Hi, a regional water utility is putting out a tender for its test labs, and a few public labs nearby want the same thing. They need a small self-driving base with a six-axis arm and a two-finger gripper, to carry sample bottles between benches and rooms. I expect about 100 a year. Price counts for a lot in the scoring, so aim to sell at 20,000 euros or less. Their own technicians must be able to change the battery or an arm joint with ordinary hand tools.

The deck has to take one standard 400 x 300 mm crate, 35 kg loaded, beside the arm and no higher than 400 mm above the floor. The arm should pick bottles out of that crate, and they'd like to bolt their own crate holders to the deck. The arm handles 2 kg at its tool mount and reaches at least 600 mm from shoulder to tool mount. The gripper takes bottle necks up to 40 mm across. If the power goes, the bottle must not drop and the arm must not fall.

With the arm folded in, keep the whole thing within 850 x 650 mm and under 60 kg, so that two people can lift it over a step. It drives at 1 m/s, runs for an eight-hour shift on a 24 V system, and copes with corridor ramps of 1 in 25. It's all indoors and dry. People walk around it all day, so it must see them on every side and stop by itself, and the tender asks for a stop circuit to PL d. No loose cables on the arm, please. They catch on the benches.

# The design

I start with the loads. At the limits, the base weighs 60 kg and carries 35 kg on deck and 2 kg in the hand, 97 kg in all. A 1 in 25 ramp then asks for 97 × 9.81 × 0.04 = 38 N, and rolling at 2 % adds 19 N. The arm's worst pose is level and stretched. I make it 660 mm from shoulder to tool mount, so 2 kg gives 13 N m there. The arm's own weight brings the shoulder to about 32 N m, by estimate.

**Six wheels on an uneven floor**

Two driven wheels at mid-length, with a castor at each corner, turn the base on the spot. Four omnidirectional wheels would also move it sideways, but they need two more motors and drivers, and the price rules that out. Driving at one end would swing a long tail through doorways.

Six wheels on a rigid frame would lift the driven pair in every dip. So each hub motor sits in an aluminium carrier on two 12 mm hardened rods with ball bushes, under two 70 N springs, with 8 mm of travel each way. Over a sharp 1 in 25 crest the wheels must move 0.04 × 283 × 339 / 622 = 6.2 mm. The four springs press with 280 N, which at a friction of 0.5 gives 140 N of grip. Two motors of 2 N m on 50 mm wheel radius push with 80 N, against the 57 N needed.

The battery lies at the end away from the arm. With the arm stretched sideways, its 32 N m works against about 42 kg × 9.81 × 0.178 m = 73 N m from the base, even with the castors turned inward. The far wheel's springs help to lift that side, but only over their 8 mm of droop, so on a level floor the base may lean a little but doesn't go over.

**Seeing past its own body**

One tall box up to deck height would hide people from any scanner inside its outline. I split it into a low chassis, closed at 133 mm, and a shallow top box whose end walls reach down to 232 mm. Two scanners at the corners of one long side look out between them, at 134 to 148 mm. Only the two side supports cross that layer, so they are Y-shaped and narrow there.

The deck is 5 mm aluminium, 681 × 312 mm, at 320 mm. With the arm at one end, 453 mm stays free beyond its foot, enough for the crate. Twelve M6 nuts, pressed into the deck from below, take crate holders. With 350 N in the middle of its 256 mm span, a strip as wide as the span sees 21 MPa, and the sheet yields at about 160.

The base is mostly steel sheet in two thicknesses, 2 and 3 mm, cut by laser, folded and powder coated. At 100 a year no press tool pays. Threads in folded sheet are pressed-in nuts or standoffs, so most screws need one hand and one key.

**Joints that fit the price**

The arm uses two joint sizes, 105 mm across for the first four axes and 80 mm for the last two. Each has a hollow-shaft motor inside a dry polymer strain wave gear of 50:1. Steel gears would carry more, but six of them work against the price. The polymer gears are rated at 25 and 3 N m, and that is the design's main compromise. The large motor gives 0.85 × 50 = 42.5 N m before losses, so the stretched shoulder needs 75 % gear efficiency, or 80 % for the 34 N m with the 2 kg in the fingers. The small one gives 8 N m, against an estimated 3.8 with 2 kg at the tool mount and 5.8 with it in the fingers. One crossed roller bearing in each joint takes the tilting load.

A rigid pin brake would stop the gear with a shock. Here the pin drops between the teeth of a steel star that is pinched between two friction linings on the rotor. In the large joint it slips at 2 × 0.35 × 40 N × 37 mm = 1.04 N m, or 52 N m at the output, and in the small one at 8.6 N m. Both are above the joints' peaks of 45 and 6 N m, so a hard stop could overload the polymer gears. Before release, the steel gears planned for shoulder and wrist must be chosen to bear this, and the other joints need softer wave springs. The star has eight teeth, so a joint can turn 0.9° before it catches. For the shoulder that is about 10 mm at the tool mount, and with elbow and wrist it adds up to 19 mm.

Links meet joints through steel sleeves, because plastic creeps under a tight screw. Three M4 at 3.4 kN each, on a 40 mm radius with friction 0.15, hold 61 N m, more than the brake lets through.

Quantity decides the shells. The four large brackets are two shapes used twice, and the joint housings and bearing rings repeat up to four times, so they are moulded. The upper arm bend, forearm, hatch and wrist pieces are used once, and all but the hatch are partly closed, so they are sintered in PA12. The foot is moulded too, and at 100 a year it is the least certain mould. Gear housings are PBT, which takes up almost no water and keeps the gear centred. The large brackets and the foot are glass-filled polyamide.

**Holding a bottle with the power off**

One worm between two 25-tooth wheels swings both fingers. At 40 % efficiency the servo's 0.4 N m peak gives 0.4 × 25 × 0.4 / 2 / 0.058 = 34 N on each pad. The fingers pivot, so on a 40 mm neck a flat pad would lean 20°. With rubber at 0.8 friction the grip would still hold 28 N along the hand, against 20 N of load, but a wet neck could slip at that. So the pads are wedges, 4.5 mm thick at the tip and 1.5 mm at the root, that stand parallel at 40 mm, for 2 × 34 × 0.8 = 54 N when dry. They hold the load down to a friction of 20 / 68 = 0.29, and whether a wet neck gives that is to be tested. Parallel jaws would grip squarely but need slides. The worm's lead angle is 5.7°, so it locks only while its friction stays above about 0.1. The servo therefore has a spring-applied brake of 0.25 N m, since the fingers can push back on the worm with 2 × 34 × 0.058 / 25 = 0.16 N m. It opens only while the fingers move. It makes the servo 10 mm longer, so the adapter round it is 24 mm high. The fingers are kept 10 mm shorter for it, as a longer hand would meet the deck sooner when the shoulder leans forward.

**Power, cables and stops**

An eight-cell iron phosphate battery gives 25.6 V and 20 Ah, or 512 Wh. Power and CAN run from joint to joint through a tube in each axis, 8.5 mm in bore, so the plugs pass ready made. No cable shows on the arm. The joints have no mechanical end stops. Their output angle sensors guard the limits.

A broken scanner field brakes the wheels and halts the arm, but leaves the computers on. The four stop buttons cut the drives through two contactors in series.

**Putting it together and taking it apart**

Joints are built as closed modules, with the motor going in after the gear and turning slowly, so that it opens the gear's cup evenly. The chassis comes next, then the top box, the navigation computer and the lids, the arm from the foot outward, and the gripper. For service, the battery slides out behind one end panel, once the two screws in its front lip are undone with an angled key, or from above with the lid off. The lids lift over the scanners and slide out, and the navigation computer drops from under the top box. A joint comes off by the screws on its two faces, once the links beyond it are removed. The lowest joint's lower screws sit inside the foot, so the foot must come off the deck first.

**Check against the brief**

- Size: met. 762 × 552 mm with the castors swung outward, arm folded over the deck.
- Mass: 50 to 54 kg by estimate, or about 53 to 57 kg with the larger battery. The steel gears and the rated scanners come on top, so it is to be weighed with all of them. Two people can hold it under the long sides of the top box; that lift is to be tested.
- Deck: met. 320 mm high, room for the crate, 350 N.
- Crate holders: met. Loose nuts would be hard to reach under a fitted deck, so the twelve M6 nuts are pressed into it.
- Picking from the crate: to be tested. The far corner is 530 mm from the arm's axis and needs a tilted hand.
- Reach: met, 660 mm.
- 2 kg: missed as a pose to rest in. Stretched level, shoulder and wrist exceed their rated torques, so the arm may only pass through, and whether the dry gears are efficient enough for that is to be tested. If not, these joints need stronger motors. With the hand hanging down, the wrist is nearly unloaded. To rest stretched, shoulder and wrist need steel gears, which cost more. These must be rated above 34 and 5.8 N m, the loads with 2 kg in the fingers, as a heavier wrist adds load, and their grease must be sealed off from the dry brake linings beside them.
- Necks of 40 mm: met, the pads open to 62 mm at their narrowest.
- Power loss: to be tested. The arm may sag about 19 mm. The servo's brake holds the fingers, as the worm's own locking depends on friction.
- 1 m/s and the ramp: met for thrust. Over a sharp crest only 1.8 mm remains under the lowest screw ends, so the floor pan's sag and the castors' wear have to be worked out before release.
- Stopping: the brakes' 80 N alone need 97 / 2 / 80 = 0.61 m on the level but 97 / 2 / (80 − 38) = 1.15 m down the ramp, before any reaction time. A scanner field of 0.8 m would be too short for the ramp. At 1 m/s it is set to 1.6 m, which leaves 0.45 s to react but also stops the base for people further off. To be tested.
- All-round view: a small wedge at each side stop button is hidden from both scanners. I estimate that the larger one holds a 51 mm circle, less than a leg. To be tested.
- PL d: missed. The safety controller is rated for it. The scanners and obstacle sensors have no stated rating, so the whole circuit must be validated. That can't succeed with these scanners: they must give way to ones rated PL d, whose price and view have to be worked out. The rated scanners, the steel gears, the softer wave springs and the larger battery aren't in the model yet, and all four hold up its release.
- 24 V: met, with a nominal 25.6 V.
- Eight hours: missed in steady driving, otherwise to be tested. The battery allows 64 W on average. Electronics take 36 W and open brakes up to 16 W, which leaves little for driving: 12 W, where rolling at 1 m/s takes 19 W. The battery must grow to 30 Ah, or 96 W, and gets about 2.5 kg heavier. That leaves 44 W for driving, and whether it also covers motor losses, idle drives and the rated scanners is to be tested. It is then too large for its bay, so the dock, fuses and power board behind it must move.
- Service: met for the battery. A joint also comes off with hand tools, but its leads must be threaded again, so that is to be tested with the technicians.
- Hidden cables: met.
- Price: not costed. Polymer gears, two driven wheels, untooled sheet and repeated moulded parts serve it. Steel gears in two joints, rated scanners, the larger battery and the servo's brake raise it. The sum must be set against the 20,000 euros before the design is released.

design.py (build123d, millimetres) builds the pieces and their assembly, and ends with product, the parts list, where each made piece names the folder of its shop programs. Its other words: bodies: what moves as one, the first standing still; joins: how the copies of a body hold; joints: a tree, each at 0 in the pose drawn; stops: copies that meet at the end of a range; couples: gears, screws, belts and cables; rolls: how it runs on the floor; springs: their two ends; cables: drawn only; order: each copy with the way it comes from, and how far; show: about six seconds of the product at work; along: threaded on before the wire is fixed; carries: the load of its use; yearly: how many are made in a year; spec: the ratings, loads, sizes and flows of such a product; drives: what moves each axis; tools: tool points with their payload. Part 1 of 5:

FILE: design.py
"""Mobile manipulator: a two-wheel base with a top box, a six-axis polymer arm and a two-finger gripper."""

import functools
import math
from bisect import bisect
from collections import defaultdict
from itertools import accumulate
from types import SimpleNamespace

from build123d import *


# ---------------------------------------------------------------- Fasteners
M25, M3, M4, M5, M6, M10 = 2.5, 3, 4, 5, 6, 10
CLEAR = {M25: 2.9, M3: 3.4, M4: 4.5, M5: 5.5, M6: 6.6, M10: 10.5}  # ISO 273
COUNTERBORE = {M3: 6, M4: 9, M6: 12}
LIMITER_D = {M3: 4.8, M4: 6.5}  # steel sleeves that carry a screw's preload through plastic
LIMITER_FLANGE = (8.5, 1)  # on the M4 sleeve
CAP_HEAD = {M25: 4.5, M3: 5.5, M4: 7}  # ISO 4762
BUTTON_HEAD = {M25: (4.7, 1.5), M3: (5.7, 2), M4: (7.6, 2.5), M5: (9.5, 3), M6: (10.5, 4)}  # ISO 7380: head, key
LOCK_NUT = {M25: (5, 2, 2.75), M4: (7, 3.2, 5), M10: (16, 8.4, 11.4)}  # ISO 10511: across flats, height of the hexagon, whole height
SUNK_HEAD = {M3: 6.72, M4: 8.96}  # ISO 10642
HEX_KEY = {M25: 2, M3: 2.5, M4: 3}
TAPPING_D, TAPPING_L, TAPPING_PILOT = 2.9, 9.5, 2.3
INSERT_L, INSERT_HEAD = {M3: 6, M4: 8}, {M3: (5.5, 0.8), M4: (7, 1)}  # headed heat-set inserts; a limiter stands on the head
PIN_D, PIN_L, PIN_WALL, PIN_SLOT, PIN_PROUD = 3, 16, 0.6, 0.36, 5  # slotted spring pin ISO 8752: it grips a sintered hole, and clocks the link without play
CLINCH = {M3: (4.2, 6.3, 1.5), M4: (5.4, 7.9, 2), M5: (6.4, 8.7, 2), M6: (8.75, 11, 4.1)}  # self-clinching nuts: hole, body, height
STANDOFF_D = 4.2  # self-clinching standoffs M2.5 and M3
DOWEL_D, DOWEL_L, DOWEL_CORE, CHEEK_CORE, KEY_DOWEL_L = 4, 10, 18, 21, 26
FINE_PRESS, PRESS, PLASTIC_PRESS, SEAT_BOND, BOND, SLIP, PRINT_PLAY = 0.01, 0.03, 0.08, 0.03, 0.05, 0.2, 0.3
LEAD_IN = 0.4

# ---------------------------------------------------------------- Arm: lengths and pose
ARM_X, ARM_Y = -204, -47
SHOULDER_H, UPPER_L, FORE_L, HAND_L = 252, 237, 297, 126
CRANK = 30  # each half of the upper arm leans this far off the line from shoulder to elbow
POSE = {"waist": 0, "shoulder": -50, "elbow": 100, "forearm roll": 0, "wrist pitch": 40, "tool roll": 0}  # from straight up
LIMITS = {"waist": (-179, 179), "shoulder": (-80, 140), "elbow": (-80, 140), "forearm roll": (-179, 179), "wrist pitch": (-95, 95), "tool roll": (-179, 179)}
JOINT_SPEED, RATIO, PAYLOAD = 45, 50, 2

# ---------------------------------------------------------------- Joint modules
# z runs from the orange front face to the rear. dowel: diameter, length, depth in the output. wave: width, thickness and waves of the brake's spring.
# clamp_gap is left under what clamps the output bearing
BIG = SimpleNamespace(
    r=52.5, length=55, ring=9.5, wall=2.5, screw_r=47.5, screw_l=50, ring_bore=41, ring_face=3,
    bearing=(70, 86, 8), clamp_gap=0.2, front=-7, carrier=47.5, rear=55, recess_r=40,
    cup_r=42, cup_wall=1, diaphragm=2.2, boss=6.2, dowel=(5, 14, 8), balls=3, bell_r=35, collar_r=38.5, peg=2, brake_r=40.5, wave=(3, 0.45, 4),
    stator_r=31, stack=14, slots=24, poles=28, motor_torque=0.85, rated=25, peak=45)
SMALL = SimpleNamespace(
    r=40, length=68, ring=6, wall=2, screw_r=35, screw_l=55, ring_bore=29.5, ring_face=2.6,
    bearing=(50, 61, 5), clamp_gap=0.15, front=-1, carrier=51, rear=65, recess_r=31,
    cup_r=30, cup_wall=0.8, diaphragm=3.5, boss=9, dowel=(4, 10, 4), balls=2.5, bell_r=24, collar_r=27, peg=1.6, brake_r=29, wave=(2.5, 0.3, 3),
    stator_r=20, stack=10, slots=12, poles=14, motor_torque=0.16, rated=3, peak=6)
HOUSING_SCREWS, HOUSING_START = 8, 22.5
HEAD_SINK = 3.3  # depth of the counterbores in the orange ring
FACE_LINE = 0.2  # depth of the fine groove that runs through them
DRAFT = math.tan(math.radians(0.6))
SPIGOT, SEAM, CORE_WALL, LEDGE, BOSS_W = 1.5, 0.1, 2, 2.5, 7
LAND, SPLINE_STEP = 2, 0.2  # short lands centre the carrier and the circular spline in the housing
SMALL_SPLIT, FACET_DEPTH = 27, 0.45  # the small joint's two housings meet here; flats on the rear one
END_NOTCH = (5, 1.5)  # in the rim of the small joint's end ring
GEAR_R, GEAR_SCREWS, GEAR_BOSS_R, DIAPHRAGM_T, CLAMP_T, CLAMP_BOLT_R = 16.5, 6, 21, 1.2, 2, 30
LIP_R, LIP_T, POCKET_R, POCKET_Z = 44.5, 6, 32, 5.5  # output flange of the large joint
OUTER_BOLT_R, INNER_BOLT_R, REAR_BOLT_R = 40, 26, 45
REAR_BOLTS, REAR_DOWEL, REAR_DOWEL_R = (90, 210, 330), 150, 46.5
TOOL_BOLT_R, TOOL_PILOT_D, TOOL_PILOT_H, TOOL_PIN_MOUTH, TOOL_PIN_PROUD = 21.5, 17, 2, 4.5, 7
# Measured from the front shoulder of the motor carrier, the same in both sizes
BELL_Z, BELL_FLOOR, BELL_WEB, BELL_BOSS_R, BELL_WALL, BELL_BORE, BELL_END = -25, 3.7, 2, 12, 1.5, 16, -2.6
NOSE_Z, TEETH_Z, CUP_END, PILOT_Z, WEB_Z = -19.2, -17.7, -10, -2, 3.5  # the cup's rim has room to warp in front of the bell's collar
HUB_Z, HUB_R, STATOR_Z, END_TURNS, AIR_GAP = -19.5, 14, -5, 1.8, 0.5
# The brake's stack on the rotor bell, from its collar back: lining, star, lining, pressure ring, wave spring, snap ring
COLLAR_Z, COLLAR_T, LINING_T, STAR_T, PRESSURE_T, WAVE_H = -8.6, 1, 0.5, 1.2, 0.5, 1
LINING_Z, STAR_Z, STAR_BACK, PRESSURE_Z, WAVE_Z, SNAP_Z = accumulate((COLLAR_Z + COLLAR_T, LINING_T, STAR_T, LINING_T, PRESSURE_T, WAVE_H))
STAR_TEETH, STAR_TOOTH_W, STAR_REACH, LINING_FRICTION = 8, 4, 2, 0.35
WAVE_FREE, WAVE_BITE, WAVE_ROOM, STEEL_MODULUS = 3.5, 0.15, 0.4, 206000
TAB_W, TAB_L, TAB_FLOOR = 3, 1.2, -5.7  # two notches in the bell's rim turn the pressure ring
SNAP_T, SNAP_W, SNAP_GROOVE = 0.6, 3, (0.7, 0.5)  # the groove's width and depth
NOSE_SNAP_Z = NOSE_Z - SLIP - SNAP_T  # a second ring keeps the wave generator on the bell
ROTOR_BEARING = (15, 24, 5)  # 6802
REAR_BEARING_Z, SHAFT_HEAD_D, SHAFT_BORE, SHAFT_END = -3, 17.5, 12, 7.5
TUBE_D, TUBE_BORE, TUBE_END, TUBE_FLAT, TUBE_FLAT_L = 11, 8.5, 15.5, 5, 5.5
MOTOR_RING_D, RING_H, SENSOR_D, SENSOR_HUB_D, SENSOR_H = 26, 3, 20, 14, 4
BOARD_R, BOARD_T, BOARD_BORE, BOARD_BOLT_R, BOARD_BOLTS, BOARD_HOLE = 30, 1.6, 13, 25.5, (30, 150, 270), 3.2
SPACER_D, SPACER_H = 6, 6
BOARD_Z = WEB_Z + SPACER_H
BOARD_TOP, LOOP_Z = BOARD_Z + BOARD_T, 22.5  # the leads turn at this height
LEAD_R, LEAD_ANGLES, LEAD_SLOT, LEAD_BUSH_WALL = 19, (40, 70), 5, 0.75  # the motor's plug passes a slot between these angles, with its leads on
BRIDGE_CHIP, THERMAL_PAD = (-9.5, 18.5), (15, 10.5, 7)  # the board squeezes the pad, and the bridge's heat passes into the motor carrier
THERMAL_PAD_TURN = math.degrees(math.atan2(-BRIDGE_CHIP[0], BRIDGE_CHIP[1]))  # it lies along the rim, clear of the turning encoder ring
BRAKE_ANGLE, BRAKE_D, BRAKE_L, BRAKE_SEAT_D, BRAKE_PIN_D, BRAKE_LIFT, BRAKE_STROKE = 315, 9, 15, 10, 3, 0.7, 2
# Flat latching connectors on the drive board: kind, x, y, and the direction in which their leads leave
SOCKETS = {"power in": ("Power plug", -24, 3.4, 0), "CAN in": ("CAN plug", -24, -6.4, 0), "power out": ("Power plug", 24, 3.4, 180), "CAN out": ("CAN plug", 24, -6.4, 180),
           "motor": ("Motor plug", 2.8, 17.5, 0)}
PLUGS = {"Power plug": (2, 2, 7.6), "CAN plug": (2, 1.5, 6.2), "Motor plug": (4, 2, 7.6)}  # Pico-Lock: poles, pitch, depth of the header
PLUG_H, PLUG_NOSE, BRAKE_PLUG, BRAKE_PLUG_SIZE = 2, 1.5, (10.5, -21), (6, 4.5, 7.5)  # the brake's is a JST PH

# ---------------------------------------------------------------- Arm shells
# Rows from seat to axis: z, y of the low side, y of the widest line, y of the cheek's crown, half width, fullness
# Below the cheek the crown is 2 flatter, which keeps the moulded wall even
BRACKET_L, DOME_H, SHELL, GAP_FILLET, CROWN_DRAFT = 97, 40, 3, 4, 0.004
INPUT_ROWS = [(0, -52.5, 0, 52.5, 52.5, 2), (8, -52.3, 0, 52.5, 52.4, 2), (18, -47.5, 2, 52.5, 50.5, 2), (27, -38, 8, 52.9, 45.5, 2.15), (35, -23, 17, 53.7, 41.5, 2.3),
              (42, -2, 23, 55.1, 42, 2.95), (52, 11, 25, 56.7, 46.5, 4.7), (66, 15, 25, 57, 51, 5.2), (82, 15, 25, 57, 52.3, 5.4), (97, 15, 25, 57, 52.3, 5.4)]
OUTPUT_ROWS = [(0, -52.5, 0, 52.5, 52.5, 2), (8, -52.3, 0, 52.5, 52.4, 2), (18, -47.5, 2, 52.5, 50.5, 2), (27, -38, 8, 52.9, 45.5, 2.15), (35, -23, 17, 53.7, 41.5, 2.3),
               (42, -2, 23, 55.1, 41.5, 2.95), (52, 11, 26, 56.7, 45.5, 4.8), (66, 15, 26, 57, 50, 5.6), (82, 15, 26, 56.5, 51.5, 6), (97, 15, 26, 56, 51.5, 6)]
DOME_ROOM = [(-1, -49.7, 50.6, 49.7), (8, -48.8, 50.8, 49.3), (18, -43.9, 51.4, 47.1), (27, -33.4, 55, 42), (37, -11, 54, 37.6)]  # z, y from, y to, half width
DOME_BORE, CABLE_WINDOW, CABLE_WINDOW_Y, RIB_T = 99.6, (24, 14), 40, 2.4  # from the dome into the cheek
FORK_L, FORK_BASE_H, FORK_FACE, WRIST_SHELL, WRIST_BLEND = 54, 12.5, 35, 3, 14
WRIST_DUCT, WRIST_DUCT_Y = (9, 4.5), 39.5  # the cable's way through each solid neck
FORK_ROWS = [(0, -39.5, 0, 39.5, 39.5, 2), (4, -39.3, 0, 40.5, 39.2, 2), (10, -36.5, 4, 44, 36.5, 2.1), (17, -20, 18, 49, 33.5, 2.6),
             (26, 8, 29, 52, 35, 3.4), (38, 20, 32, 53, 38.5, 4.2), (54, 22, 32, 53, 40, 4.5)]
WRIST_SEAT_H, WRIST_FACE = 14, 34
WRIST_ROWS = [(0, -40, 0, 40, 40, 2), (5, -40, 0, 40.5, 40, 2), (13, -39, 1, 44, 38.5, 2.1), (21, -20, 18, 47, 35, 2.8),
              (30, 8, 29, 48, 36.5, 3.8), (42, 20, 32, 48, 39, 5), (57, 22, 32, 48, 39.5, 5.5)]
GRIP, SMALL_GRIP, DISC_GRIP = 9, 8, 6  # shell under the screw heads
BOSS_D, DOWEL_BOSS_D, BOSS_TIE, PILOT_H, LUG_W, LUG_REACH = 13, 8, 20, 1.8, 4.2, 7.7
WRIST_SCREWS = (22.5, 67.5, 112.5, 157.5, 202.5, 337.5)  # those that a driver reaches beside the cheek
FOREARM_ROWS = [(52.3, 0), (51.8, 20), (48.5, 40), (42.5, 60), (39.8, 76), (39.5, 90)]  # radius, z
FORK_BOLT_R, FORK_SPIGOT_R, FORK_SPIGOT_H, FORK_BORE = 31, 36.5, 2, 40
FORK_GRIP, END_RING_T = DISC_GRIP - FORK_SPIGOT_H, SMALL.length - SMALL.rear
WRIST_ROOM = (WRIST_SHELL, 10.5, 30)  # in the wrist bracket's cheek, for the cable's turn: from, to, across
HATCH, HATCH_Z, HATCH_R, HATCH_TILT, HATCH_LEDGE, HATCH_FRAME, HATCH_BARB = 22, 50, 45.5, 17, 3.5, 10.5, 0.6
PRY_SLOT, PRY_Y = (4, 1.2), 8.6  # two in the hatch
BEND_SEAM, FORK_SEAM, FORK_SEAM_Z = (1.6, 0.8), (0.6, 0.6), 2.4  # grooves at both ends of the bend, and round the fork's foot: width, depth
FOOT_ROWS = [(92, 3), (86, 10), (74.5, 25), (63.5, 45), (56.8, 65), (53.2, 85), (52.3, 99)]  # radius, z
FOOT_H, FOOT_WALL, FOOT_BOLT_R, FOOT_BOLTS, FOOT_GRIP = 99, 3, 80, 6, 4
PANEL_X, PANEL_W, PANEL_H, PANEL_Z, PANEL_T = -64, 102, 68, 8, 1.5
PANEL_ROUND, PANEL_BLEND, FOOT_ROUND = 2.5, 4, 1  # on the front of the panel's boss, at its root, and on the foot's upper edge
PANEL_SCREWS = [(46, 71.5), (-46, 71.5)]  # y, z
FAN, FAN_T, FAN_AT, FAN_PITCH, FAN_HOLE, FAN_SLOTS = 25, 10, (27, 23), 20, 2.8, 12
FAN_SCREWS = [(FAN_AT[0] + a * FAN_PITCH / 2, FAN_AT[1] + b * FAN_PITCH / 2) for a, b in ((1, 1), (1, -1), (-1, -1))]
POWER_AT, POWER_SIZE, ROUND_AT, ROUND_D, BUTTON_AT, BUTTON_D = (27, 47), (14, 10), (-6, 48), 8, (-27, 62), 19
ROUND_HEX, ROUND_NOSE = (10, 2.5), 7  # across flats and height; the barrel's height
POWER_DEEP, ROUND_DEEP, BUTTON_DEEP, NUT_H = 16, 14, 20, 4
PORTS = [(0, 14.5, 16), (-18, 14.5, 16), (-36.5, 16, 14)]  # USB, USB, RJ45: y, width, height
PORT_DEEP, PORT_MOUTH, USB_MOUTHS, NETWORK_MOUTHS = 20.5, 12.5, [(2, 7), (9, 14)], [(2.5, 11)]
COMPUTER_Y, COMPUTER_SIZE, COMPUTER_LEGS, TRAY_END = -18.5, (85, 56), 4.5, 26
CONTROLLER_TOP = PANEL_Z + PANEL_T + COMPUTER_LEGS + 18
COMPUTER_HOLES = [(x, COMPUTER_Y + y) for x in (-38, 20) for y in (-24.5, 24.5)]  # 58 x 49 single-board pattern

# ---------------------------------------------------------------- Gripper; z runs from the tool disc to the finger tips
ADAPTER_D, ADAPTER_H, PALM_W, PALM_T, PALM_END = 56, 24, 58, 34, 55.5
PALM_BOLTS, PALM_SEAT = [(x, y) for x in (-21, 21) for y in (-12.5, 12.5)], 32
SLOT_W, SLOT_L, SLOT_FLOOR, NOTCH_Z, SLOT_CORNER = 16, 55, 33.5, 45, 3.5
GRIP_MOTOR_D, GRIP_MOTOR_Z, GRIP_SHAFT_D, SHAFT_FLAT, GRIP_MOTOR_BOLTS = 30, (2.5, 31), 3, 1, [(8, 5.5), (-8, -5.5)]
GRIP_SOCKET = (5.5, 3, 4)  # behind the servo; its plug passes adapter and centre tube
MODULE, WHEEL_TEETH, WHEEL_W, WHEEL_OUTSIDE, WORM_D, BACKLASH = 0.8, 25, 6, 22.4, 8, 0.12
HELIX = math.degrees(math.asin(MODULE / WORM_D))
WORM_LEAD = math.pi * MODULE / math.cos(math.radians(HELIX))
WORM_Z, WORM_HUB, WORM_RELIEF, WORM_END = 34, 38.4, 41.4, 49.5
THRUST_D, THRUST_H, THRUST_RACE, END_PLAY, BRIDGE_HALF = 8, 3.5, 1, 0.05, 3.9  # a ball bearing F3-8M under a bridge takes the worm's thrust
ROOF_Z = WORM_END + THRUST_H + END_PLAY
PIVOT_X, PIVOT_Z, PIVOT_D, DRIVE_PIN_D, DRIVE_PIN_R = 14.1, 45, 4, 3, 6
FINGER_W, FINGER_OUT, FINGER_IN, KNUCKLE_Z, FINGER_BEND_Z, FINGER_TIP, FINGER_OPEN = 15, 26.5, 17, 62, 89, 107, 30
PAD_T, PAD_RISE, PAD_L = 4.5, 3, 9  # thickness at the finger's tip, and how much thinner the pad is at its other end

# ---------------------------------------------------------------- Base
THIN, THICK = 2, 3  # the two sheets; each is bent to an inside radius of its thickness
BASE_X, BASE_Y, BASE_Z, BASE_TOP = 356, 231, 12, 130
FLOOR_TOP = BASE_Z + THIN
NOSE_Y, BULKHEAD_X, BULKHEAD_TOP, FLANGE_TOP, RELIEF = 100, 219, 124, 36, 3
DOOR_Y = 77  # the pan's end tabs leave the way free for the battery
ARCH = [(220, BASE_Z), (263, 96, 45)]
RAIL_FLANGE, RAIL_BOLT_Y, RAIL_BOLTS, RAIL_WINDOWS, RAIL_WINDOW = 24, 86, (-310, -190, -70, 70, 190, 310), (-150, -25, 150), (90, 50, 12)
BEAM_X, BEAM_LIP_X, BEAM_Y, BEAM_BOLTS = 268, 244, 225, (288, 334)
CASTOR_X, CASTOR_Y, CASTOR_H, CASTOR_D, CASTOR_W, CASTOR_TRAIL, CASTOR_HOOD = 311, 206, 96, 75, 52, 28, 42
SIDE_FLANGE_Y, LID_Y, LID_T, LID_SEAM = 200, 216, 3, 0.6
LID_BOLT_Y, LID_BOLTS = 208, (100, 256, 340)
SIDE_BOLTS = [(82, 104), (134, 23)]  # x, z
SIDE_SLOT, FITTING_AT, FITTING_D, FITTING_THREAD, FITTING_DEEP = (122, 104), (96, 52), 63, 50, 22
VENT_X, VENT_Z, VENTS, VENT_PITCH, VENT_W, VENT_H = 178, 94, 10, 7.5, 4, 36
END_BOLTS = [(-190, 114), (-60, 114), (60, 114), (190, 114), (-88, 25), (88, 25)]  # y, z
EYE_AT, EYE_D, EYE_DEEP = (0, 65), 30, 25  # obstacle sensor in each end panel
SCANNERS, SCANNER_D, SCANNER_H, SCANNER_BOLT_R = [(CASTOR_X, 165), (-CASTOR_X, 165)], 60, (35, 14), 22
BEAM_GROMMET_D, BEAM_GROMMET_Z = 12, 112  # for the scanner's cable
COLUMN_X, COLUMN_Y, COLUMN_FOOT, COLUMN_HEAD, COLUMN_WEB_Z = 60, 150, 88, 34, 116
FOOT_BOLT_X, HEAD_BOLT_X, COLUMN_BOLTS = 79, 42, (170, 205)
UPRIGHT_X, UPRIGHT_KNEE, UPRIGHT_WAIST = 198, 212, 138
UPRIGHT_BOLTS = [(s * 36, z) for s in (-1, 1) for z in (130, 157, 238)]
WING_BOLTS = [(s * x, 231) for s in (-1, 1) for x in (79, 183)]
WING_HOLES = [(s * x, -197) for s in (-1, 1) for x in (66, 195)]
WHEEL_D, WHEEL_HUB_D, WHEEL_WIDTH, WHEEL_Y, WHEEL_SHAFT_D, WHEEL_SPEED = 100, 80, 38, 226, 14, 1000
ROD_X, ROD_Y, ROD_D, BRIDGE_Z, BRIDGE_Y, BRIDGE_BOLTS, TRAVEL = 32, 177, 12, 120, (167, 208), (178, 198), 8
ROD_SPIGOT, ROD_FLOAT = (7, 2.5), 0.6  # one rod is located in the bridge; the other's slot lets it take the carrier's spacing
WHEEL_BRAKE_D = 64  # between wheel and carrier
BUSH_D, BUSH_L, BUSH_SPAN, BUSH_GROOVE = 21, 57, 46, (20, 1.3)  # long linear ball bush 12 x 21 x 57: over its two grooves, and their diameter and width
CIRCLIP_T, CIRCLIP_B, CIRCLIP_LUG, CIRCLIP_GAP, CIRCLIP_HOLE = 1.2, 2.7, 4.1, 3.6, 2  # DIN 471, 21 x 1.2
CARRIER_SIZE, SET_SCREW_Y = (92, 28, BUSH_SPAN - 2 * BUSH_GROOVE[1]), (-7, 7)
SPRING_OD, SPRING_WIRE, SPRING_COILS, SPRING_FREE = 19, 1.8, 11, 75  # 70 N each as fitted and 54 at full droop
SEAT_T, SEAT_GUIDE_D, SEAT_BORE = 2.5, 15, 12.5
BUSH_Z = FLOOR_TOP + TRAVEL
CARRIER_Z, SPRING_Z = BUSH_Z + (BUSH_L - CARRIER_SIZE[2]) / 2, BUSH_Z + BUSH_L + SEAT_T
ANGLE_X, ANGLE_H = 136, 24
BATTERY_X, BATTERY_SIZE, BATTERY_LIP, BATTERY_BOLTS, BATTERY_GRIP = 24, (264, 144, 80), 20, [(299, -50), (299, 50)], (18, 90, 26)
DOCK_X, DOCK_FOOT, DOCK_Y, DOCK_TOP, DOCK_Z, DOCK_BOLTS = 22, -6, 70, 86, 66, [(4, -56), (4, 56)]
DOCK_PIN_D, DOCK_PIN_Y, DOCK_SOCKET, DOCK_NOSE, DRIVER_HOLE = 8, 56, (76, 20, 20), (68, 12, 9), 14
CONTACT_D, CONTACT_L, CONTACT_SEAT, CONTACTS = 5, 14, 6, [(y, 0) for y in (-30, 0, 30)]  # charge, minus, plus
SAFETY_AT, SAFETY_SIZE, SAFETY_HOLES = (-160, -150), (76, 64, 48), [(-45, 0), (45, 0)]
CONTACTOR_AT, CONTACTOR_SIZE, CONTACTOR_PITCH = [(135, 150), (187, 150)], (58, 45, 60), 72
DRIVER_AT, DRIVER_SIZE, DRIVER_HOLES = (151, -155), (96, 66, 34), [(-53, 0), (53, 0)]
FUSE_AT, FUSE_SIZE, FUSE_PITCH = [(-33, 40), (-33, -40)], (40, 26, 24), 54  # main fuse and charge fuse
CLIP_Y, CLIP_Z, CLIP_D, CLIP_T, CLIP_W, CLIP_REACH = 159, 170, 7, 1.2, 10, 11.5  # P-clip for the cable that rises in each column
POWER_BOARD_AT, POWER_BOARD_SIZE, STUD_HOLE = (-130, 0), (150, 110), 4.3
POWER_BOARD_HOLES = [(x, y) for x in (-70, 0, 70) for y in (-50, 50)]
TERMINALS = {"battery plus": (-68, 3.6), "battery minus": (-68, -3.6), "near wheel": (68, -29), "far wheel": (68, -4), "arm": (68, 22), "logic": (22, 48), "far sounder": (48, 48),
             "near sounder": (-40, -48), "safety": (24, -48), "to contactors": (-40, -2), "from contactors": (-19, 3)}

# ---------------------------------------------------------------- Top box
BOX_X, BOX_Y, BOX_Z, BOX_TOP, DECK_T = 341, 158, 257, 315, 5
DECK_Z = BOX_TOP + DECK_T
BOX_FLANGE_Y, BOX_BOLT_Y, GRIP_X, GRIP_Y = 128, 141, 74, (131, 103)  # the hand grips are cut into both long edges of the deck
GRIP_HOLES = [(-18, -122), (18, -122)]
RIB_X, END_BOLT_X, BOX_ROWS, RIB_Z, RIB_WEB = (66, 195), 325, (268, 298), (262, 305), -15
RIB_WINDOWS, RIB_WINDOW = [(y, sum(RIB_Z) / 2) for y in (-100, 0, 100)], (70, 26, 12)
BOX_FLOOR_BOLTS, DECK_BOLTS, END_PLATE_Z = (-290, -120, 120, 290), (-305, -183, 183, 305), 232
DECK_HOLES = [(x, y) for x in (-86, 86, 142) for y in (-71, 71)] + [(x, y) for x in (163, 244) for y in (-117, 0, 117)]
DECK_SMALL_HOLES = [(s * x, 117) for s in (-1, 1) for x in (122, 142)]
DECK_SLOTS, DECK_WINDOW_AT, DECK_WINDOW, DECK_CABLE_D = [(-50, 71), (50, 71)], (314, 31), (22, 118), 70
STIFFENER_SIZE, STIFFENER_T, STIFFENER_BOLTS = (184, 252), 8, [(0, -55), (0, 55)]
STOP_D, STOP_HEAD, STOP_DEEP, STOP_TRAVEL, END_COLLAR, SIDE_COLLAR = 22, 40, 38, 4, 6, 17
END_STOP_AT, SIDE_STOP_Z = (-108, 256), 136
RESET_AT = (-60, 288)  # in each end of the box
NAVIGATOR_AT, NAVIGATOR_SIZE, NAVIGATOR_PITCH = (117, -25), (112, 116, 38), 75  # VESA 75
HATCHWAY_AT, HATCHWAY, NAVIGATOR_PLATE, NAVIGATOR_PLATE_BOLTS = (117, -10), (116, 150), (124, 188), [(30, 85)]  # with room for the navigator's plugs
ANTENNA_AT, ANTENNA_THREAD, ANTENNA_DEEP, GROMMETS, GROMMET_D = (295, 100), 12, 14, [(0, -108), (0, 108)], 35  # the antenna looks out at a corner

UP, DOWN = (Align.CENTER, Align.CENTER, Align.MIN), (Align.CENTER, Align.CENTER, Align.MAX)
CUT = Mode.SUBTRACT
WORLD, FLIP, HALF_TURN = Location(), Rot(0, 180, 0), Rot(0, 0, 180)


# ================================================================ Features
def polar(r, angle):
    return r * math.cos(math.radians(angle)), r * math.sin(math.radians(angle))


def circle(r, count, start=0):
    return [polar(r, start + 360 * k / count) for k in range(count)]


def at(frame, spots, z=0.0, turn=WORLD):
    return [frame * Pos(x, y, z) * turn for x, y in spots]


def from_below(frame, spots, z):
    return at(frame, spots, z, FLIP)


def rods(d, z0, z1, spots=((0, 0),), frame=Location(), mode=Mode.ADD):
    """Cylinders from z0 to z1 at the spots of a frame."""
    with Locations(*(frame * Pos(x, y, min(z0, z1)) for x, y in spots)):
        Cylinder(d / 2, abs(z1 - z0), align=UP, mode=mode)


def holes(d, z0, z1, spots=((0, 0),), frame=Location()):
    rods(d, z0, z1, spots, frame, CUT)


def oblong(width, ends, z):
    """A sketch of a slot between two centres."""
    with BuildSketch(Plane.XY.offset(z)) as sketch:
        SlotCenterPoint([sum(v) / 2 for v in zip(*ends)], ends[1], width)
    return sketch.sketch


def drafted(d, z0, z1, spots=((0, 0),), frame=Location(), mode=CUT):
    """Moulded holes, d across at z0, that widen toward z1."""
    with Locations(*(frame * Pos(x, y, z0) * Rot(0, 180 * (z1 < z0), 0) for x, y in spots)):
        Cone(d / 2, d / 2 + DRAFT * abs(z1 - z0), abs(z1 - z0), align=UP, mode=mode)


def countersinks(size, z, depth, spots, frame=Location()):
    """Holes for ISO 10642 screws, from the face at z downward."""
    with Locations(*(frame * Pos(x, y, z) for x, y in spots)):
        Cone(0, SUNK_HEAD[size] / 2, SUNK_HEAD[size] / 2, align=DOWN, mode=CUT)
    holes(CLEAR[size], z - depth, z, spots, frame)


def slab(xs, ys, zs, frame=Location(), mode=Mode.ADD):
    with Locations(frame * Pos(sum(xs) / 2, sum(ys) / 2, sum(zs) / 2)):
        Box(*(abs(b - a) for a, b in (xs, ys, zs)), mode=mode)


def outline(points, plane=Plane.XY):
    """A sketch through the points; a third number rounds that corner."""
    with BuildSketch(plane) as sketch:
        area = sum(a[0] * b[1] - a[1] * b[0] for a, b in zip(points, [*points[1:], points[0]]))
        Polygon(*[p[:2] for p in (points if area > 0 else points[::-1])], align=None)
        for p in points:
            if len(p) > 2:
                fillet(sketch.vertices().sort_by_distance((p[0], p[1], 0))[0], p[2])
    return sketch.sketch


def mirrored(half):
    """A symmetric outline from its right half."""
    return [*half, *[(-p[0], *p[1:]) for p in half[::-1]]]


def chamfered(points):
    """A turned section as (radius, z); a third number chamfers that corner."""
    out = []
    for before, p, after in zip([points[-1], *points], points, [*points[1:], points[0]]):
        for q in (before, after) if len(p) > 2 else ():
            share = p[2] / math.dist(p[:2], q[:2])
            out.append((p[0] + (q[0] - p[0]) * share, p[1] + (q[1] - p[1]) * share))
        out += [p] * (len(p) == 2)
    return out


def section(points):
    return outline(chamfered(points), Plane.XZ)


def sleeve(r0, r1, z0, z1, edge=0.0):
    """The section of a plain ring."""
    return [(r, z, edge) if edge else (r, z) for r, z in ((r0, z0), (r1, z0), (r1, z1), (r0, z1))]


def side(y):
    """The plane at y, drawn in x and z; it looks toward -y."""
    return Plane.XZ.offset(-y)


def end(x):
    """The plane at x, drawn in y and z; it looks toward +x."""
    return Plane.YZ.offset(x)


def bend(axis, span, corner, legs, t):
    """A right-angle bend in sheet along an axis. corner: where the outer faces would meet; legs: the ways in which the two walls run from there."""
    plane = {"X": end(min(span)), "Y": side(max(span)), "Z": Plane.XY.offset(min(span))}[axis]
    with BuildSketch(plane) as sketch:
        with Locations((corner[0] + legs[0] * 2 * t, corner[1] + legs[1] * 2 * t)):
            Circle(2 * t)
            Circle(t, mode=CUT)
        with Locations((corner[0] + legs[0] * t / 2, corner[1] + legs[1] * t / 2)):
            Rectangle(3 * t, 3 * t, mode=Mode.INTERSECT)
    extrude(sketch.sketch, amount=abs(span[1] - span[0]), dir=plane.z_dir)


def both(spots):
    """The spots, and the same turned half round."""
    return [*spots, *((-x, -y) for x, y in spots)]


def four(spots):
    return [(a * x, b * y) for a in (-1, 1) for b in (-1, 1) for x, y in spots]


def shifted(spots, by):
    return [(x + by[0], y + by[1]) for x, y in spots]


# ================================================================ Sculpted skins
def skin_section(z, y0, mid, y1, half, fullness, past=0.0):
    """A closed outline at height z: elliptic toward y0, fuller toward the crown y1. past: how far it lies beyond the joint's axis, where the cheek is round."""
    fine = []
    for power, high, steps in ((2, y0 - mid, range(100, 0, -1)), (fullness, y1 - mid, range(101))):
        radius = lambda rise: half * max(1 - rise**power, 0) ** (1 / power) * (1 - CROWN_DRAFT * (power - 2) * rise)
        top = bisect(range(10**6), -past, key=lambda k: -radius(k / 10**6)) / 10**6
        for k in steps:
            rise = top * math.sin(math.pi * k / 200) ** (2 / power)
            fine.append(Vector(math.sqrt(max(radius(rise) ** 2 - past**2, 0)) * (k < 100), mid + high * rise, z))
    run = [0, *accumulate((b - a).length for a, b in zip(fine, fine[1:]))]
    spots = [(bisect(run, s := run[-1] * k / 16) - 1, s) for k in range(1, 16)]
    flank = [fine[i] + (fine[i + 1] - fine[i]) * ((s - run[i]) / (run[i + 1] - run[i])) for i, s in spots]
    points = [fine[0], *flank, fine[-1], *(Vector(-p.X, p.Y, z) for p in flank[::-1])]
    return Wire([Edge.make_spline(points, periodic=True, parameters=list(range(len(points) + 1)))])


def even(rows, count):
    """Rows at even steps, on curves that pass through the given ones and never overshoot them."""
    steps = [math.hypot(b[0] - a[0], 0.6 * max(abs(v - u) for u, v in zip(a[1:5], b[1:5]))) for a, b in zip(rows, rows[1:])]
    rates = [[(v - u) / h for u, v in zip(a, b)] for a, b, h in zip(rows, rows[1:], steps)]
    slopes = [rates[0], *([2 * p * q / (p + q) if p * q > 0 else 0 for p, q in zip(a, b)] for a, b in zip(rates, rates[1:])), rates[-1]]
    out = []
    for i in range(count):
        s, k = i * sum(steps) / (count - 1), 0
        while k < len(steps) - 1 and s > steps[k]:
            s, k = s - steps[k], k + 1
        t, h = s / steps[k], steps[k]
        out.append([(1 + 2 * t) * (1 - t) ** 2 * a + t * (1 - t) ** 2 * h * p + t * t * (3 - 2 * t) * b + t * t * (t - 1) * h * q
                    for a, b, p, q in zip(rows[k], rows[k + 1], slopes[k], slopes[k + 1])])
    return out


def skin(rows, wall=0.0):
    """A bracket's body, lofted from its round seat to its round cheek; with a wall, the room inside it."""
    if wall:
        near = [(rows[max(k - 1, 0)], rows[min(k + 1, len(rows) - 1)]) for k in range(len(rows))]
        thick = [[wall * math.hypot(1, (b[i] - a[i]) / (b[0] - a[0])) for i in (1, 3, 4)] for a, b in near]
        rows = [(z or -1, min(y0 + t[0], mid - 7), mid, y1 - t[1], half - t[2], n) for (z, y0, mid, y1, half, n), t in zip(rows, thick)]
    rows = even(rows, 35)
    rows = rows[:2] + rows[2::2]
    z, *shape = rows[-1]
    tip = [(z + (past := polar(shape[3], angle)[1]), *shape, past) for angle in (8, 17, 26, 35, 44, 53, 62, 70, 77, 82, 86)]
    return Solid.make_loft([skin_section(*row) for row in rows + tip])


def cheek(y, z):
    """The frame of a joint's face on a bracket's cheek: z into the cheek, y toward its tip."""
    return Location(Plane((0, y, z), x_dir=(-1, 0, 0), z_dir=(0, 1, 0)))


def joint_gap(face, top, radius=GAP_FILLET):
    """The room that the joint takes beside the cheek and above the dome."""
    return outline([(face, top, radius), (face, 200), (-100, 200), (-100, top - 2 * DRAFT * (face + 100))], end(-100))


def flowing(rows, wall=0.0):
    """The section of a round shell whose flank is a curve through the rows; with a wall, of the room inside it."""
    near = [(rows[max(k - 1, 0)], rows[min(k + 1, len(rows) - 1)]) for k in range(len(rows))]
    flank = [(r - wall * math.hypot(1, (b[0] - a[0]) / (b[1] - a[1])), z) for (r, z), (a, b) in zip(rows, near)]
    with BuildSketch(Plane.XZ) as sketch:
        with BuildLine():
            Spline(*flank)
            Polyline(flank[-1], (0, flank[-1][1]), (0, flank[0][1]), flank[0])
        make_face()
    return sketch.sketch


# ================================================================ Joint modules, in two sizes
def housing_screws(j):
    return circle(j.screw_r, HOUSING_SCREWS, HOUSING_START)


def bearing_span(j):
    """The output bearing lies half in each orange ring."""
    return j.ring - j.bearing[2] / 2, j.ring + j.bearing[2] / 2


def retainer_face(j):
    """It stands off the bearing ring, so that the housing's screws bear on the bearing."""
    return j.ring - j.clamp_gap


def seat_end(j):
    """The output's seat is shorter than the bearing, so that the clamp springs over the gap onto the inner ring."""
    return bearing_span(j)[1] - j.clamp_gap


def pilot_r(j):
    """Every pilot is a light press fit in its land of the thin housing, so that bearing, gear and motor share one axis."""
    return j.r - j.wall + PLASTIC_PRESS / 2


def seat_r(j):
    """Of the output bearing; it stays tight 40 K above the room."""
    return (j.bearing[1] - PLASTIC_PRESS) / 2


def mouth_r(j):
    """Of the bearing ring, round the gear's cup."""
    return j.cup_r + 1


def ring_cores(j, z, depth):
    """Drafted pockets between the screw bosses of an orange ring, from the face at z."""
    ends = []
    for level, draft in ((z, 0), (z + depth, 2 * DRAFT * abs(depth))):
        with BuildSketch(Plane.XY.offset(level)) as pocket:
            Circle(j.r - CORE_WALL - 0.2 - draft)
            Circle(j.bearing[1] / 2 + CORE_WALL + draft, mode=CUT)
            gap = (COUNTERBORE[M3] / 2 + 1.3 + draft) / math.sin(math.pi / HOUSING_SCREWS)
            Polygon((gap, 0), *shifted([polar(j.r, -HOUSING_START), polar(j.r, HOUSING_START)], (gap, 0)), align=None, mode=Mode.INTERSECT)
            fillet(pocket.vertices(), 1.2 - draft)
        ends.append(pocket.sketch)
    core = loft(ends, ruled=True, mode=Mode.PRIVATE)
    with PolarLocations(0, HOUSING_SCREWS):
        add(core, mode=CUT)


def retaining_ring(j):
    seat, front, face = seat_r(j), bearing_span(j)[0], retainer_face(j)
    line = [(j.screw_r - FACE_LINE, 0), (j.screw_r, FACE_LINE), (j.screw_r + FACE_LINE, 0)]
    with BuildPart() as ring:
        revolve(section([(j.ring_bore, 0, 0.3), *line, (j.r - DRAFT * face, 0, 0.6), (j.r, face, 0.2), (seat, face, LEAD_IN), (seat, front), (j.ring_bore - DRAFT * front, front)]), Axis.Z)
        ring_cores(j, face, j.ring_face - face)
        holes(CLEAR[M3], 0, face, housing_screws(j))
        holes(COUNTERBORE[M3], 0, HEAD_SINK, housing_screws(j))
    return ring.part


def bearing_ring(j):
    seat, shoulder, back = seat_r(j), bearing_span(j)[1], 2 * j.ring
    step = shoulder + j.ring_face
    with BuildPart() as ring:
        revolve(section([(seat, j.ring, LEAD_IN), (j.r, j.ring, 0.2), (j.r - DRAFT * j.ring, back), (pilot_r(j), back), (pilot_r(j), back + SPIGOT, 0.3),
                         (mouth_r(j) + DRAFT * (back + SPIGOT - step), back + SPIGOT), (mouth_r(j), step), (j.ring_bore + DRAFT * j.ring_face, step), (j.ring_bore, shoulder), (seat, shoulder)]), Axis.Z)
        ring_cores(j, j.ring, j.ring + SPIGOT - j.ring_face - 0.4)
        drafted(CLEAR[M3], back + SPIGOT, j.ring, housing_screws(j))
    return ring.part


def housing(j, front, back, ledge, flats=False):
    """A shell with eight screw bosses that end in a ledge. A ledge beyond the shell's end is the spigot for the next one."""
    bore, web, inner = j.r - j.wall, ledge - LEDGE - (ledge > back), j.cup_r + 1.5
    outer = j.r - DRAFT * (back - front)
    lands = [(outer, back - SEAM), (bore + DRAFT * LAND, back - SEAM, 0.3), (bore, back - LAND), (bore - SPLINE_STEP + DRAFT * LAND, ledge + LAND), (bore - SPLINE_STEP, ledge)]
    rear = [(outer, back), (pilot_r(j), back), (pilot_r(j), ledge, 0.3)] if ledge > back else lands
    with BuildPart() as shell:
        revolve(section([(bore, front + SPIGOT), (bore, front + SEAM, 0.3), (j.r, front + SEAM), *rear, (inner + DRAFT * (ledge - web), ledge), (inner, web),
                         (bore - DRAFT * (web - front), web)]), Axis.Z)
        with BuildSketch(Plane.XY.offset(web)):
            with PolarLocations(j.screw_r + 2, HOUSING_SCREWS, HOUSING_START):
                SlotCenterToCenter(4, BOSS_W)
        bosses = extrude(amount=front + SPIGOT - web, taper=0.7, mode=Mode.PRIVATE)
        add(bosses & Solid.make_cylinder(bore + 0.8, back))
        drafted(CLEAR[M3], ledge, front, housing_screws(j))
        if flats:
            for angle in range(0, 360, 360 // HOUSING_SCREWS):
                flat = outline([(j.r - FACET_DEPTH, front), (j.r + 1, front), (j.r + 1, back), (outer - FACET_DEPTH, back)], Plane.XZ.rotated((0, 0, angle)))
                extrude(flat, amount=10, both=True, mode=CUT)
    return shell.part


def make_retaining_ring_105():
    return retaining_ring(BIG)


def make_retaining_ring_80():
    return retaining_ring(SMALL)


def make_bearing_ring_105():
    return bearing_ring(BIG)


def make_bearing_ring_80():
    return bearing_ring(SMALL)


JOINT_HOUSING = (2 * BIG.ring, BIG.carrier, BIG.carrier + TEETH_Z)  # front, back, ledge
GEAR_HOUSING, MOTOR_HOUSING = (2 * SMALL.ring, SMALL_SPLIT, SMALL_SPLIT + SPIGOT), (SMALL_SPLIT, SMALL.carrier, SMALL.carrier + TEETH_Z)


def make_joint_housing_105():
    return housing(BIG, *JOINT_HOUSING)


def make_gear_housing_80():
    return housing(SMALL, *GEAR_HOUSING)


def make_motor_housing_80():
    return housing(SMALL, *MOTOR_HOUSING, flats=True)


def gear_face(j):
    """The flexspline lies here: on a boss of the large joint's flange, and on the small joint's clamp."""
    return bearing_span(j)[1] + CLAMP_T


def output_section(j):
    """Section of the part that turns in the output bearing."""
    seat, near, far, neck, bore = j.bearing[0] / 2, bearing_span(j)[0], seat_end(j), j.ring_bore - 1, TUBE_D / 2
    boss = [(GEAR_BOSS_R, far), (GEAR_BOSS_R, gear_face(j), 0.3), (bore, gear_face(j), LEAD_IN)] if j is BIG else [(bore, far, LEAD_IN)]
    tail = [(neck, near - 0.6), (seat + 2, near - 0.6), (seat + 2, near), (seat, near), (seat, far, LEAD_IN), *boss]
    if j is BIG:
        return [(bore, POCKET_Z, LEAD_IN), (POCKET_R, POCKET_Z), (POCKET_R, j.front, 0.6), (LIP_R, j.front, 0.6), (LIP_R, j.front + LIP_T, 0.3), (neck, j.front + LIP_T), *tail]
    return [(bore, j.front + TOOL_PILOT_H), (TOOL_PILOT_D / 2, j.front + TOOL_PILOT_H), (TOOL_PILOT_D / 2, j.front, LEAD_IN), (neck, j.front, LEAD_IN), *tail]


GEAR_SPOTS, GEAR_DOWEL_SPOTS, CLAMP_SPOTS = circle(GEAR_R, GEAR_SCREWS, 30), circle(GEAR_R, 3), circle(CLAMP_BOLT_R, 6, 30)
OUTER_SPOTS, INNER_SPOTS, TOOL_SPOTS = circle(OUTER_BOLT_R, 6, 30), circle(INNER_BOLT_R, 6), circle(TOOL_BOLT_R, 6)
TOOL_PIN_SPOT, *TOOL_SCREW_SPOTS = TOOL_SPOTS  # as the next link sees them
DISC_PIN_SPOT, *DISC_SCREW_SPOTS = [(-x, y) for x, y in TOOL_SPOTS]
REAR_SPOTS = [polar(REAR_BOLT_R, angle) for angle in REAR_BOLTS]
BOARD_SPOTS = [polar(BOARD_BOLT_R, angle) for angle in BOARD_BOLTS]
REAR_DOWEL_SPOT, PIN_SPOT = polar(REAR_DOWEL_R, REAR_DOWEL), polar(SMALL.screw_r, 180)
LEAD_SPOTS = [polar(LEAD_R, angle) for angle in LEAD_ANGLES]


def brake_spot(j):
    return polar(j.brake_r, BRAKE_ANGLE)


def peg_spots(j):
    return circle(j.bell_r + 0.6 + j.peg / 2, 2)


def make_output_flange():
    """Partly inside the next link"""
    far = gear_face(BIG)
    with BuildPart() as flange:
        revolve(section(output_section(BIG)), Axis.Z)
        holes(M4, BIG.front, far, OUTER_SPOTS)
        holes(DOWEL_D - FINE_PRESS, BIG.front, far, [(OUTER_BOLT_R, 0)])
        for d, spots in ((M4, INNER_SPOTS), (M3, CLAMP_SPOTS), (CLEAR[M3], GEAR_SPOTS), (BIG.dowel[0] - FINE_PRESS, GEAR_DOWEL_SPOTS)):
            holes(d, POCKET_Z, far, spots)
    return flange.part


def make_tool_disc():
    """Five threads, and a countersunk hole for the pin that clocks what is screwed to it."""
    far = seat_end(SMALL)
    with BuildPart() as disc:
        revolve(section(output_section(SMALL)), Axis.Z)
        holes(M3, SMALL.front, far, DISC_SCREW_SPOTS)
        holes(PIN_D, SMALL.front, far, [DISC_PIN_SPOT])
        with Locations((*DISC_PIN_SPOT, SMALL.front)):
            Cone(TOOL_PIN_MOUTH / 2, 0, TOOL_PIN_MOUTH / 2, align=UP, mode=CUT)
        countersinks(M3, -SMALL.front, far - SMALL.front, GEAR_SPOTS, FLIP)
        holes(SMALL.dowel[0] - FINE_PRESS, far - SMALL.dowel[2] - 1, far, GEAR_DOWEL_SPOTS)  # blind
    return disc.part


def make_bearing_clamp_105():
    """Holds the inner ring on the output flange with screws of its own"""
    with BuildPart() as clamp:
        rods(BIG.bearing[0] + 4, 0, CLAMP_T)
        holes(2 * (GEAR_BOSS_R + SLIP), 0, CLAMP_T)
        holes(CLEAR[M3], 0, CLAMP_T, CLAMP_SPOTS)
    return clamp.part


def make_bearing_clamp_80():
    """The flexspline's screws dish it until its middle lies on the tool disc; its rim then presses the inner ring with 600 N or more"""
    with BuildPart() as clamp:
        rods(SMALL.bearing[0] + 4, 0, CLAMP_T)
        holes(TUBE_D + 0.5, 0, CLAMP_T)
        holes(CLEAR[M3], 0, CLAMP_T, GEAR_SPOTS)
        holes(SMALL.dowel[0] + 2 * SLIP, 0, CLAMP_T, GEAR_DOWEL_SPOTS)
    return clamp.part


def carrier_section(j):
    z, seat, shoulder = j.carrier, (ROTOR_BEARING[1] + SEAT_BOND) / 2, REAR_BEARING_Z + ROTOR_BEARING[2]
    return [(seat, z + HUB_Z, LEAD_IN), (HUB_R, z + HUB_Z, LEAD_IN), (HUB_R, z + STATOR_Z), (HUB_R + 1, z + STATOR_Z), (HUB_R + 1, z + PILOT_Z),
            (pilot_r(j), z + PILOT_Z, 0.3), (pilot_r(j), z), (j.r, z, 0.3), (j.r, j.rear, 0.3), (j.recess_r, j.rear, LEAD_IN), (j.recess_r, z + WEB_Z),
            (seat - 1.5, z + WEB_Z), (seat - 1.5, z + shoulder), (seat, z + shoulder)]


def motor_carrier(j):
    """The rear ring of a joint; its hub carries the stator outside and the rotor's bearings inside."""
    face = j.carrier + PILOT_Z
    with BuildPart() as carrier:
        revolve(section(carrier_section(j)), Axis.Z)
        holes(M3, face, j.rear, housing_screws(j) + BOARD_SPOTS)
        extrude(oblong(LEAD_SLOT, LEAD_SPOTS, face), amount=j.rear - face, mode=CUT)
        holes(M6, face, j.rear, [brake_spot(j)])
        holes(BRAKE_SEAT_D, j.carrier + WEB_Z, j.rear, [brake_spot(j)])
        if j is BIG:
            holes(M4, face, j.rear, REAR_SPOTS)
            holes(DOWEL_D - FINE_PRESS, face, j.rear, [REAR_DOWEL_SPOT])
        else:
            holes(PIN_D, face, j.rear, [PIN_SPOT])
    return carrier.part


def make_motor_carrier_105():
    return motor_carrier(BIG)


def make_motor_carrier_80():
    return motor_carrier(SMALL)


def make_end_ring():
    """The next link's steel sleeves pass through it and stand on the carrier."""
    with BuildPart() as ring:
        revolve(section(sleeve(SMALL.recess_r, SMALL.r, 0, END_RING_T)), Axis.Z)
        holes(LIMITER_D[M3] + PRINT_PLAY, 0, END_RING_T, housing_screws(SMALL))
        holes(CLEAR[M3], 0, END_RING_T, [PIN_SPOT])
        holes(BRAKE_SEAT_D, 0, END_RING_T, [brake_spot(SMALL)])
        slab((SMALL.r - END_NOTCH[1], SMALL.r), (-END_NOTCH[0] / 2, END_NOTCH[0] / 2), (0, END_RING_T), mode=CUT)
    return ring.part


def shield_r(j):
    """The bell's collar reaches out over the gear's mesh, and shuts the brake off from it."""
    return j.brake_r + STAR_REACH


def bell_section(j):
    bore, inner, floor = BELL_BORE / 2, j.bell_r - BELL_WALL, BELL_Z + BELL_FLOOR
    return [(bore, BELL_Z), (BELL_BOSS_R, BELL_Z, 0.3), (BELL_BOSS_R, floor - BELL_WEB), (j.bell_r, floor - BELL_WEB, 0.6), (j.bell_r, COLLAR_Z), (shield_r(j), COLLAR_Z),
            (shield_r(j), LINING_Z), (j.bell_r, LINING_Z), (j.bell_r, BELL_END, 0.3), (inner, BELL_END, 0.3), (inner, STATOR_Z - j.stack), (inner - 1, STATOR_Z - j.stack), (inner - 1, floor), (bore, floor, 0.3)]


SNAP_GROOVES = [(SNAP_Z + SNAP_T - SNAP_GROOVE[0], SNAP_Z + SNAP_T), (NOSE_SNAP_Z, NOSE_SNAP_Z + SNAP_GROOVE[0])]


def rotor_bell(j):
    """Magnets inside. Outside, the wave generator lies in front of its collar, driven by two holes in it, and the brake behind; a snap ring keeps each"""
    with BuildPart() as bell:
        revolve(section(bell_section(j)), Axis.Z)
        for span in SNAP_GROOVES:
            revolve(section(sleeve(j.bell_r - SNAP_GROOVE[1], j.collar_r, *span)), Axis.Z, mode=CUT)
        holes(j.peg, COLLAR_Z, LINING_Z, peg_spots(j))
        slab((-j.r, j.r), (-TAB_W / 2, TAB_W / 2), (TAB_FLOOR, BELL_END), mode=CUT)
    return bell.part


def make_rotor_bell_105():
    return rotor_bell(BIG)


def make_rotor_bell_80():
    return rotor_bell(SMALL)

def spring_newtons(j):
    """Of the wave spring at its working height: 40, and 10 in the small joint."""
    width, thick, waves = j.wave
    bore = 2 * (j.bell_r + WAVE_ROOM)
    rate = STEEL_MODULUS * width * thick**3 * waves**4 / (2.4 * (bore + width) ** 3) * (bore + 2 * width) / bore
    return rate * (WAVE_FREE - WAVE_H)


def brake_star(j):
    """The brake's pin drops into one of its wide gaps, which stay open for 14 ms at full speed. The star then stands, and the rotor slips on it with two dry linings
    at 1.04 N m (0.17 in the small joint). At the joint that is 52 N m (8.6): 1.6 times what the stretched arm asks of the shoulder (32), and 1.5 times what it asks, with the payload in the fingers, of the wrist (5.8)"""
    with BuildPart() as star:
        with BuildSketch(Plane.XY.offset(STAR_Z)):
            Circle(j.collar_r)
            with PolarLocations(j.collar_r, STAR_TEETH, 180 / STAR_TEETH + BRAKE_ANGLE):
                RectangleRounded(2 * (j.brake_r + STAR_REACH - j.collar_r), STAR_TOOTH_W, 0.5)
            Circle(j.bell_r + SLIP / 2, mode=CUT)
        extrude(amount=STAR_T)
    return star.part


def make_brake_star_105():
    return brake_star(BIG)


def make_brake_star_80():
    return brake_star(SMALL)


def pressure_ring(j):
    """Spreads the wave spring's force over the rear lining; its two tabs make it turn with the bell"""
    with BuildPart() as ring:
        with BuildSketch(Plane.XY.offset(PRESSURE_Z)):
            Circle(j.collar_r)
            Circle(j.bell_r + SLIP / 2, mode=CUT)
            with PolarLocations(j.bell_r, 2):
                Rectangle(2 * TAB_L, TAB_W - SLIP)
        extrude(amount=PRESSURE_T)
    return ring.part


def make_pressure_ring_105():
    return pressure_ring(BIG)


def make_pressure_ring_80():
    return pressure_ring(SMALL)


def shaft_section():
    bore, nose, collar, seat = SHAFT_BORE / 2, (BELL_BORE - SEAT_BOND) / 2, SHAFT_HEAD_D / 2, (ROTOR_BEARING[0] + FINE_PRESS) / 2
    return [(bore, BELL_Z, 0.3), (nose, BELL_Z, 0.3), (nose, BELL_Z + BELL_FLOOR), (collar, BELL_Z + BELL_FLOOR), (collar, HUB_Z), (seat, HUB_Z), (seat, SHAFT_END, 0.3), (bore, SHAFT_END, 0.3)]


def make_rotor_shaft():
    """Bonded into the bell up to its collar; the motor's torque doesn't pass through it"""
    with BuildPart() as shaft:
        revolve(section(shaft_section()), Axis.Z)
    return shaft.part


def spacer_section():
    return sleeve(ROTOR_BEARING[0] / 2 + 0.1, SHAFT_HEAD_D / 2, HUB_Z + ROTOR_BEARING[2], REAR_BEARING_Z, 0.2)


def make_bearing_spacer():
    """Between the inner rings of the rotor's bearings"""
    with BuildPart() as spacer:
        revolve(section(spacer_section()), Axis.Z)
    return spacer.part


def tube_section(j):
    return sleeve(TUBE_BORE / 2, (TUBE_D + PRESS) / 2, POCKET_Z if j is BIG else j.front, j.carrier + TUBE_END, 0.3)


def centre_tube(j):
    """Knurled into the output; it guards the cable, and its flat turns the angle sensor behind the board, out of which it slides freely."""
    tail = j.carrier + TUBE_END
    with BuildPart() as tube:
        revolve(section(tube_section(j)), Axis.Z)
        slab((TUBE_FLAT, TUBE_D), (-TUBE_D, TUBE_D), (tail - TUBE_FLAT_L, tail), mode=CUT)
    return tube.part


def make_centre_tube_105():
    return centre_tube(BIG)


def make_centre_tube_80():
    return centre_tube(SMALL)


def make_drive_board():
    """Controller, bridge and encoder chip of one joint. The motor's leads slip into a slot from its edge, so it comes off once they are unplugged"""
    with BuildPart() as board:
        rods(2 * BOARD_R, 0, BOARD_T)
        holes(BOARD_BORE, 0, BOARD_T)
        holes(BOARD_HOLE, 0, BOARD_T, BOARD_SPOTS)
        extrude(oblong(LEAD_SLOT, [LEAD_SPOTS[0], (LEAD_SPOTS[0][0], BOARD_R)], 0), amount=BOARD_T, mode=CUT)
        holes(BRAKE_SEAT_D, 0, BOARD_T, [brake_spot(SMALL)])
    return board.part


# Bought parts of a joint
def ring_part(r0, r1, z0, z1, edge=0.0):
    with BuildPart() as ring:
        revolve(section(sleeve(r0, r1, z0, z1, edge)), Axis.Z)
    return ring.part


def make_output_bearing_ring(j, outer):
    bore, outside, width = j.bearing
    pitch = (bore + outside) / 4
    return ring_part(pitch + 0.1, outside / 2, 0, width, 0.3) if outer else ring_part(bore / 2, pitch - 0.1, 0, width, 0.3)


def make_rotor_bearing_ring(outer):
    bore, outside, width = ROTOR_BEARING
    return ring_part(9.15, outside / 2, 0, width, 0.3) if outer else ring_part(bore / 2, 8.95, 0, width, 0.2)


def make_circular_spline(j):
    """The rear dowel of a large joint keys it to the carrier. Its 102 teeth are left off"""
    bore, rim, outside = j.cup_r + 0.2, shield_r(j) + 0.7, pilot_r(j) - SPLINE_STEP
    with BuildPart() as spline:
        revolve(section([(bore, TEETH_Z, 0.5), (outside, TEETH_Z, 0.5), (outside, PILOT_Z), (rim, PILOT_Z), (rim, CUP_END), (bore, CUP_END)]), Axis.Z)
        holes(CLEAR[M3], TEETH_Z, PILOT_Z, housing_screws(j))
        if j is BIG:
            holes(DOWEL_D + BOND, TEETH_Z, PILOT_Z, [REAR_DOWEL_SPOT])
    return spline.part


def make_flexspline(j):
    """From the face of its boss at z = 0; three dowels take its torque. Drawn round, without its 100 teeth and its brass threads"""
    top, inner, floor = j.carrier + CUP_END - gear_face(j), j.cup_r - j.cup_wall, j.diaphragm + DIAPHRAGM_T
    with BuildPart() as cup:
        revolve(section([(TUBE_D / 2 + 0.05, 0, 0.3), (GEAR_BOSS_R, 0), (GEAR_BOSS_R, j.diaphragm), (j.cup_r, j.diaphragm, 0.8), (j.cup_r, top), (inner, top),
                         (inner, floor, 0.6), (GEAR_BOSS_R, floor), (GEAR_BOSS_R, j.boss), (TUBE_D / 2 + 0.05, j.boss)]), Axis.Z)
        holes(M3, 0, j.boss, GEAR_SPOTS)
        holes(j.dowel[0] + BOND, 0, j.boss, GEAR_DOWEL_SPOTS)
    return cup.part


def lobes(j, inset=0.0):
    """Half axes of the wave, inside the cup."""
    major = j.cup_r - j.cup_wall - 0.1
    return major - inset, major * (1 - 2 / RATIO) - inset


def make_wave_generator(j):
    """The cam; it floats on the bell and centres itself in the gear."""
    with BuildPart() as generator:
        with BuildSketch(Plane.XY.offset(TEETH_Z)):
            Ellipse(*lobes(j, j.balls))
        extrude(amount=COLLAR_Z - TEETH_Z)
        rods(2 * lobes(j, j.balls)[1] - SLIP, NOSE_Z, TEETH_Z)
        holes(2 * j.bell_r + SLIP / 2, NOSE_Z, COLLAR_Z)
        rods(j.peg - 0.1, COLLAR_Z, LINING_Z - 0.1, peg_spots(j))
    return generator.part


def make_wave_bearing(j):
    """The flexible ball bearing on the cam; its tapered front edge spreads the cup as it goes in. Drawn as one ring"""
    with BuildPart() as bearing:
        for z, inset in ((TEETH_Z, 1.5), (TEETH_Z + 2, 0), (CUP_END - 0.3, 0)):
            with BuildSketch(Plane.XY.offset(z)):
                Ellipse(*lobes(j, inset))
        loft(ruled=True)
        with BuildSketch(Plane.XY.offset(TEETH_Z)):
            Ellipse(*lobes(j, j.balls))
        extrude(amount=CUP_END - TEETH_Z, mode=CUT)
    return bearing.part


def make_brake_lining(j):
    return ring_part(j.bell_r + SLIP, j.collar_r, 0, LINING_T)
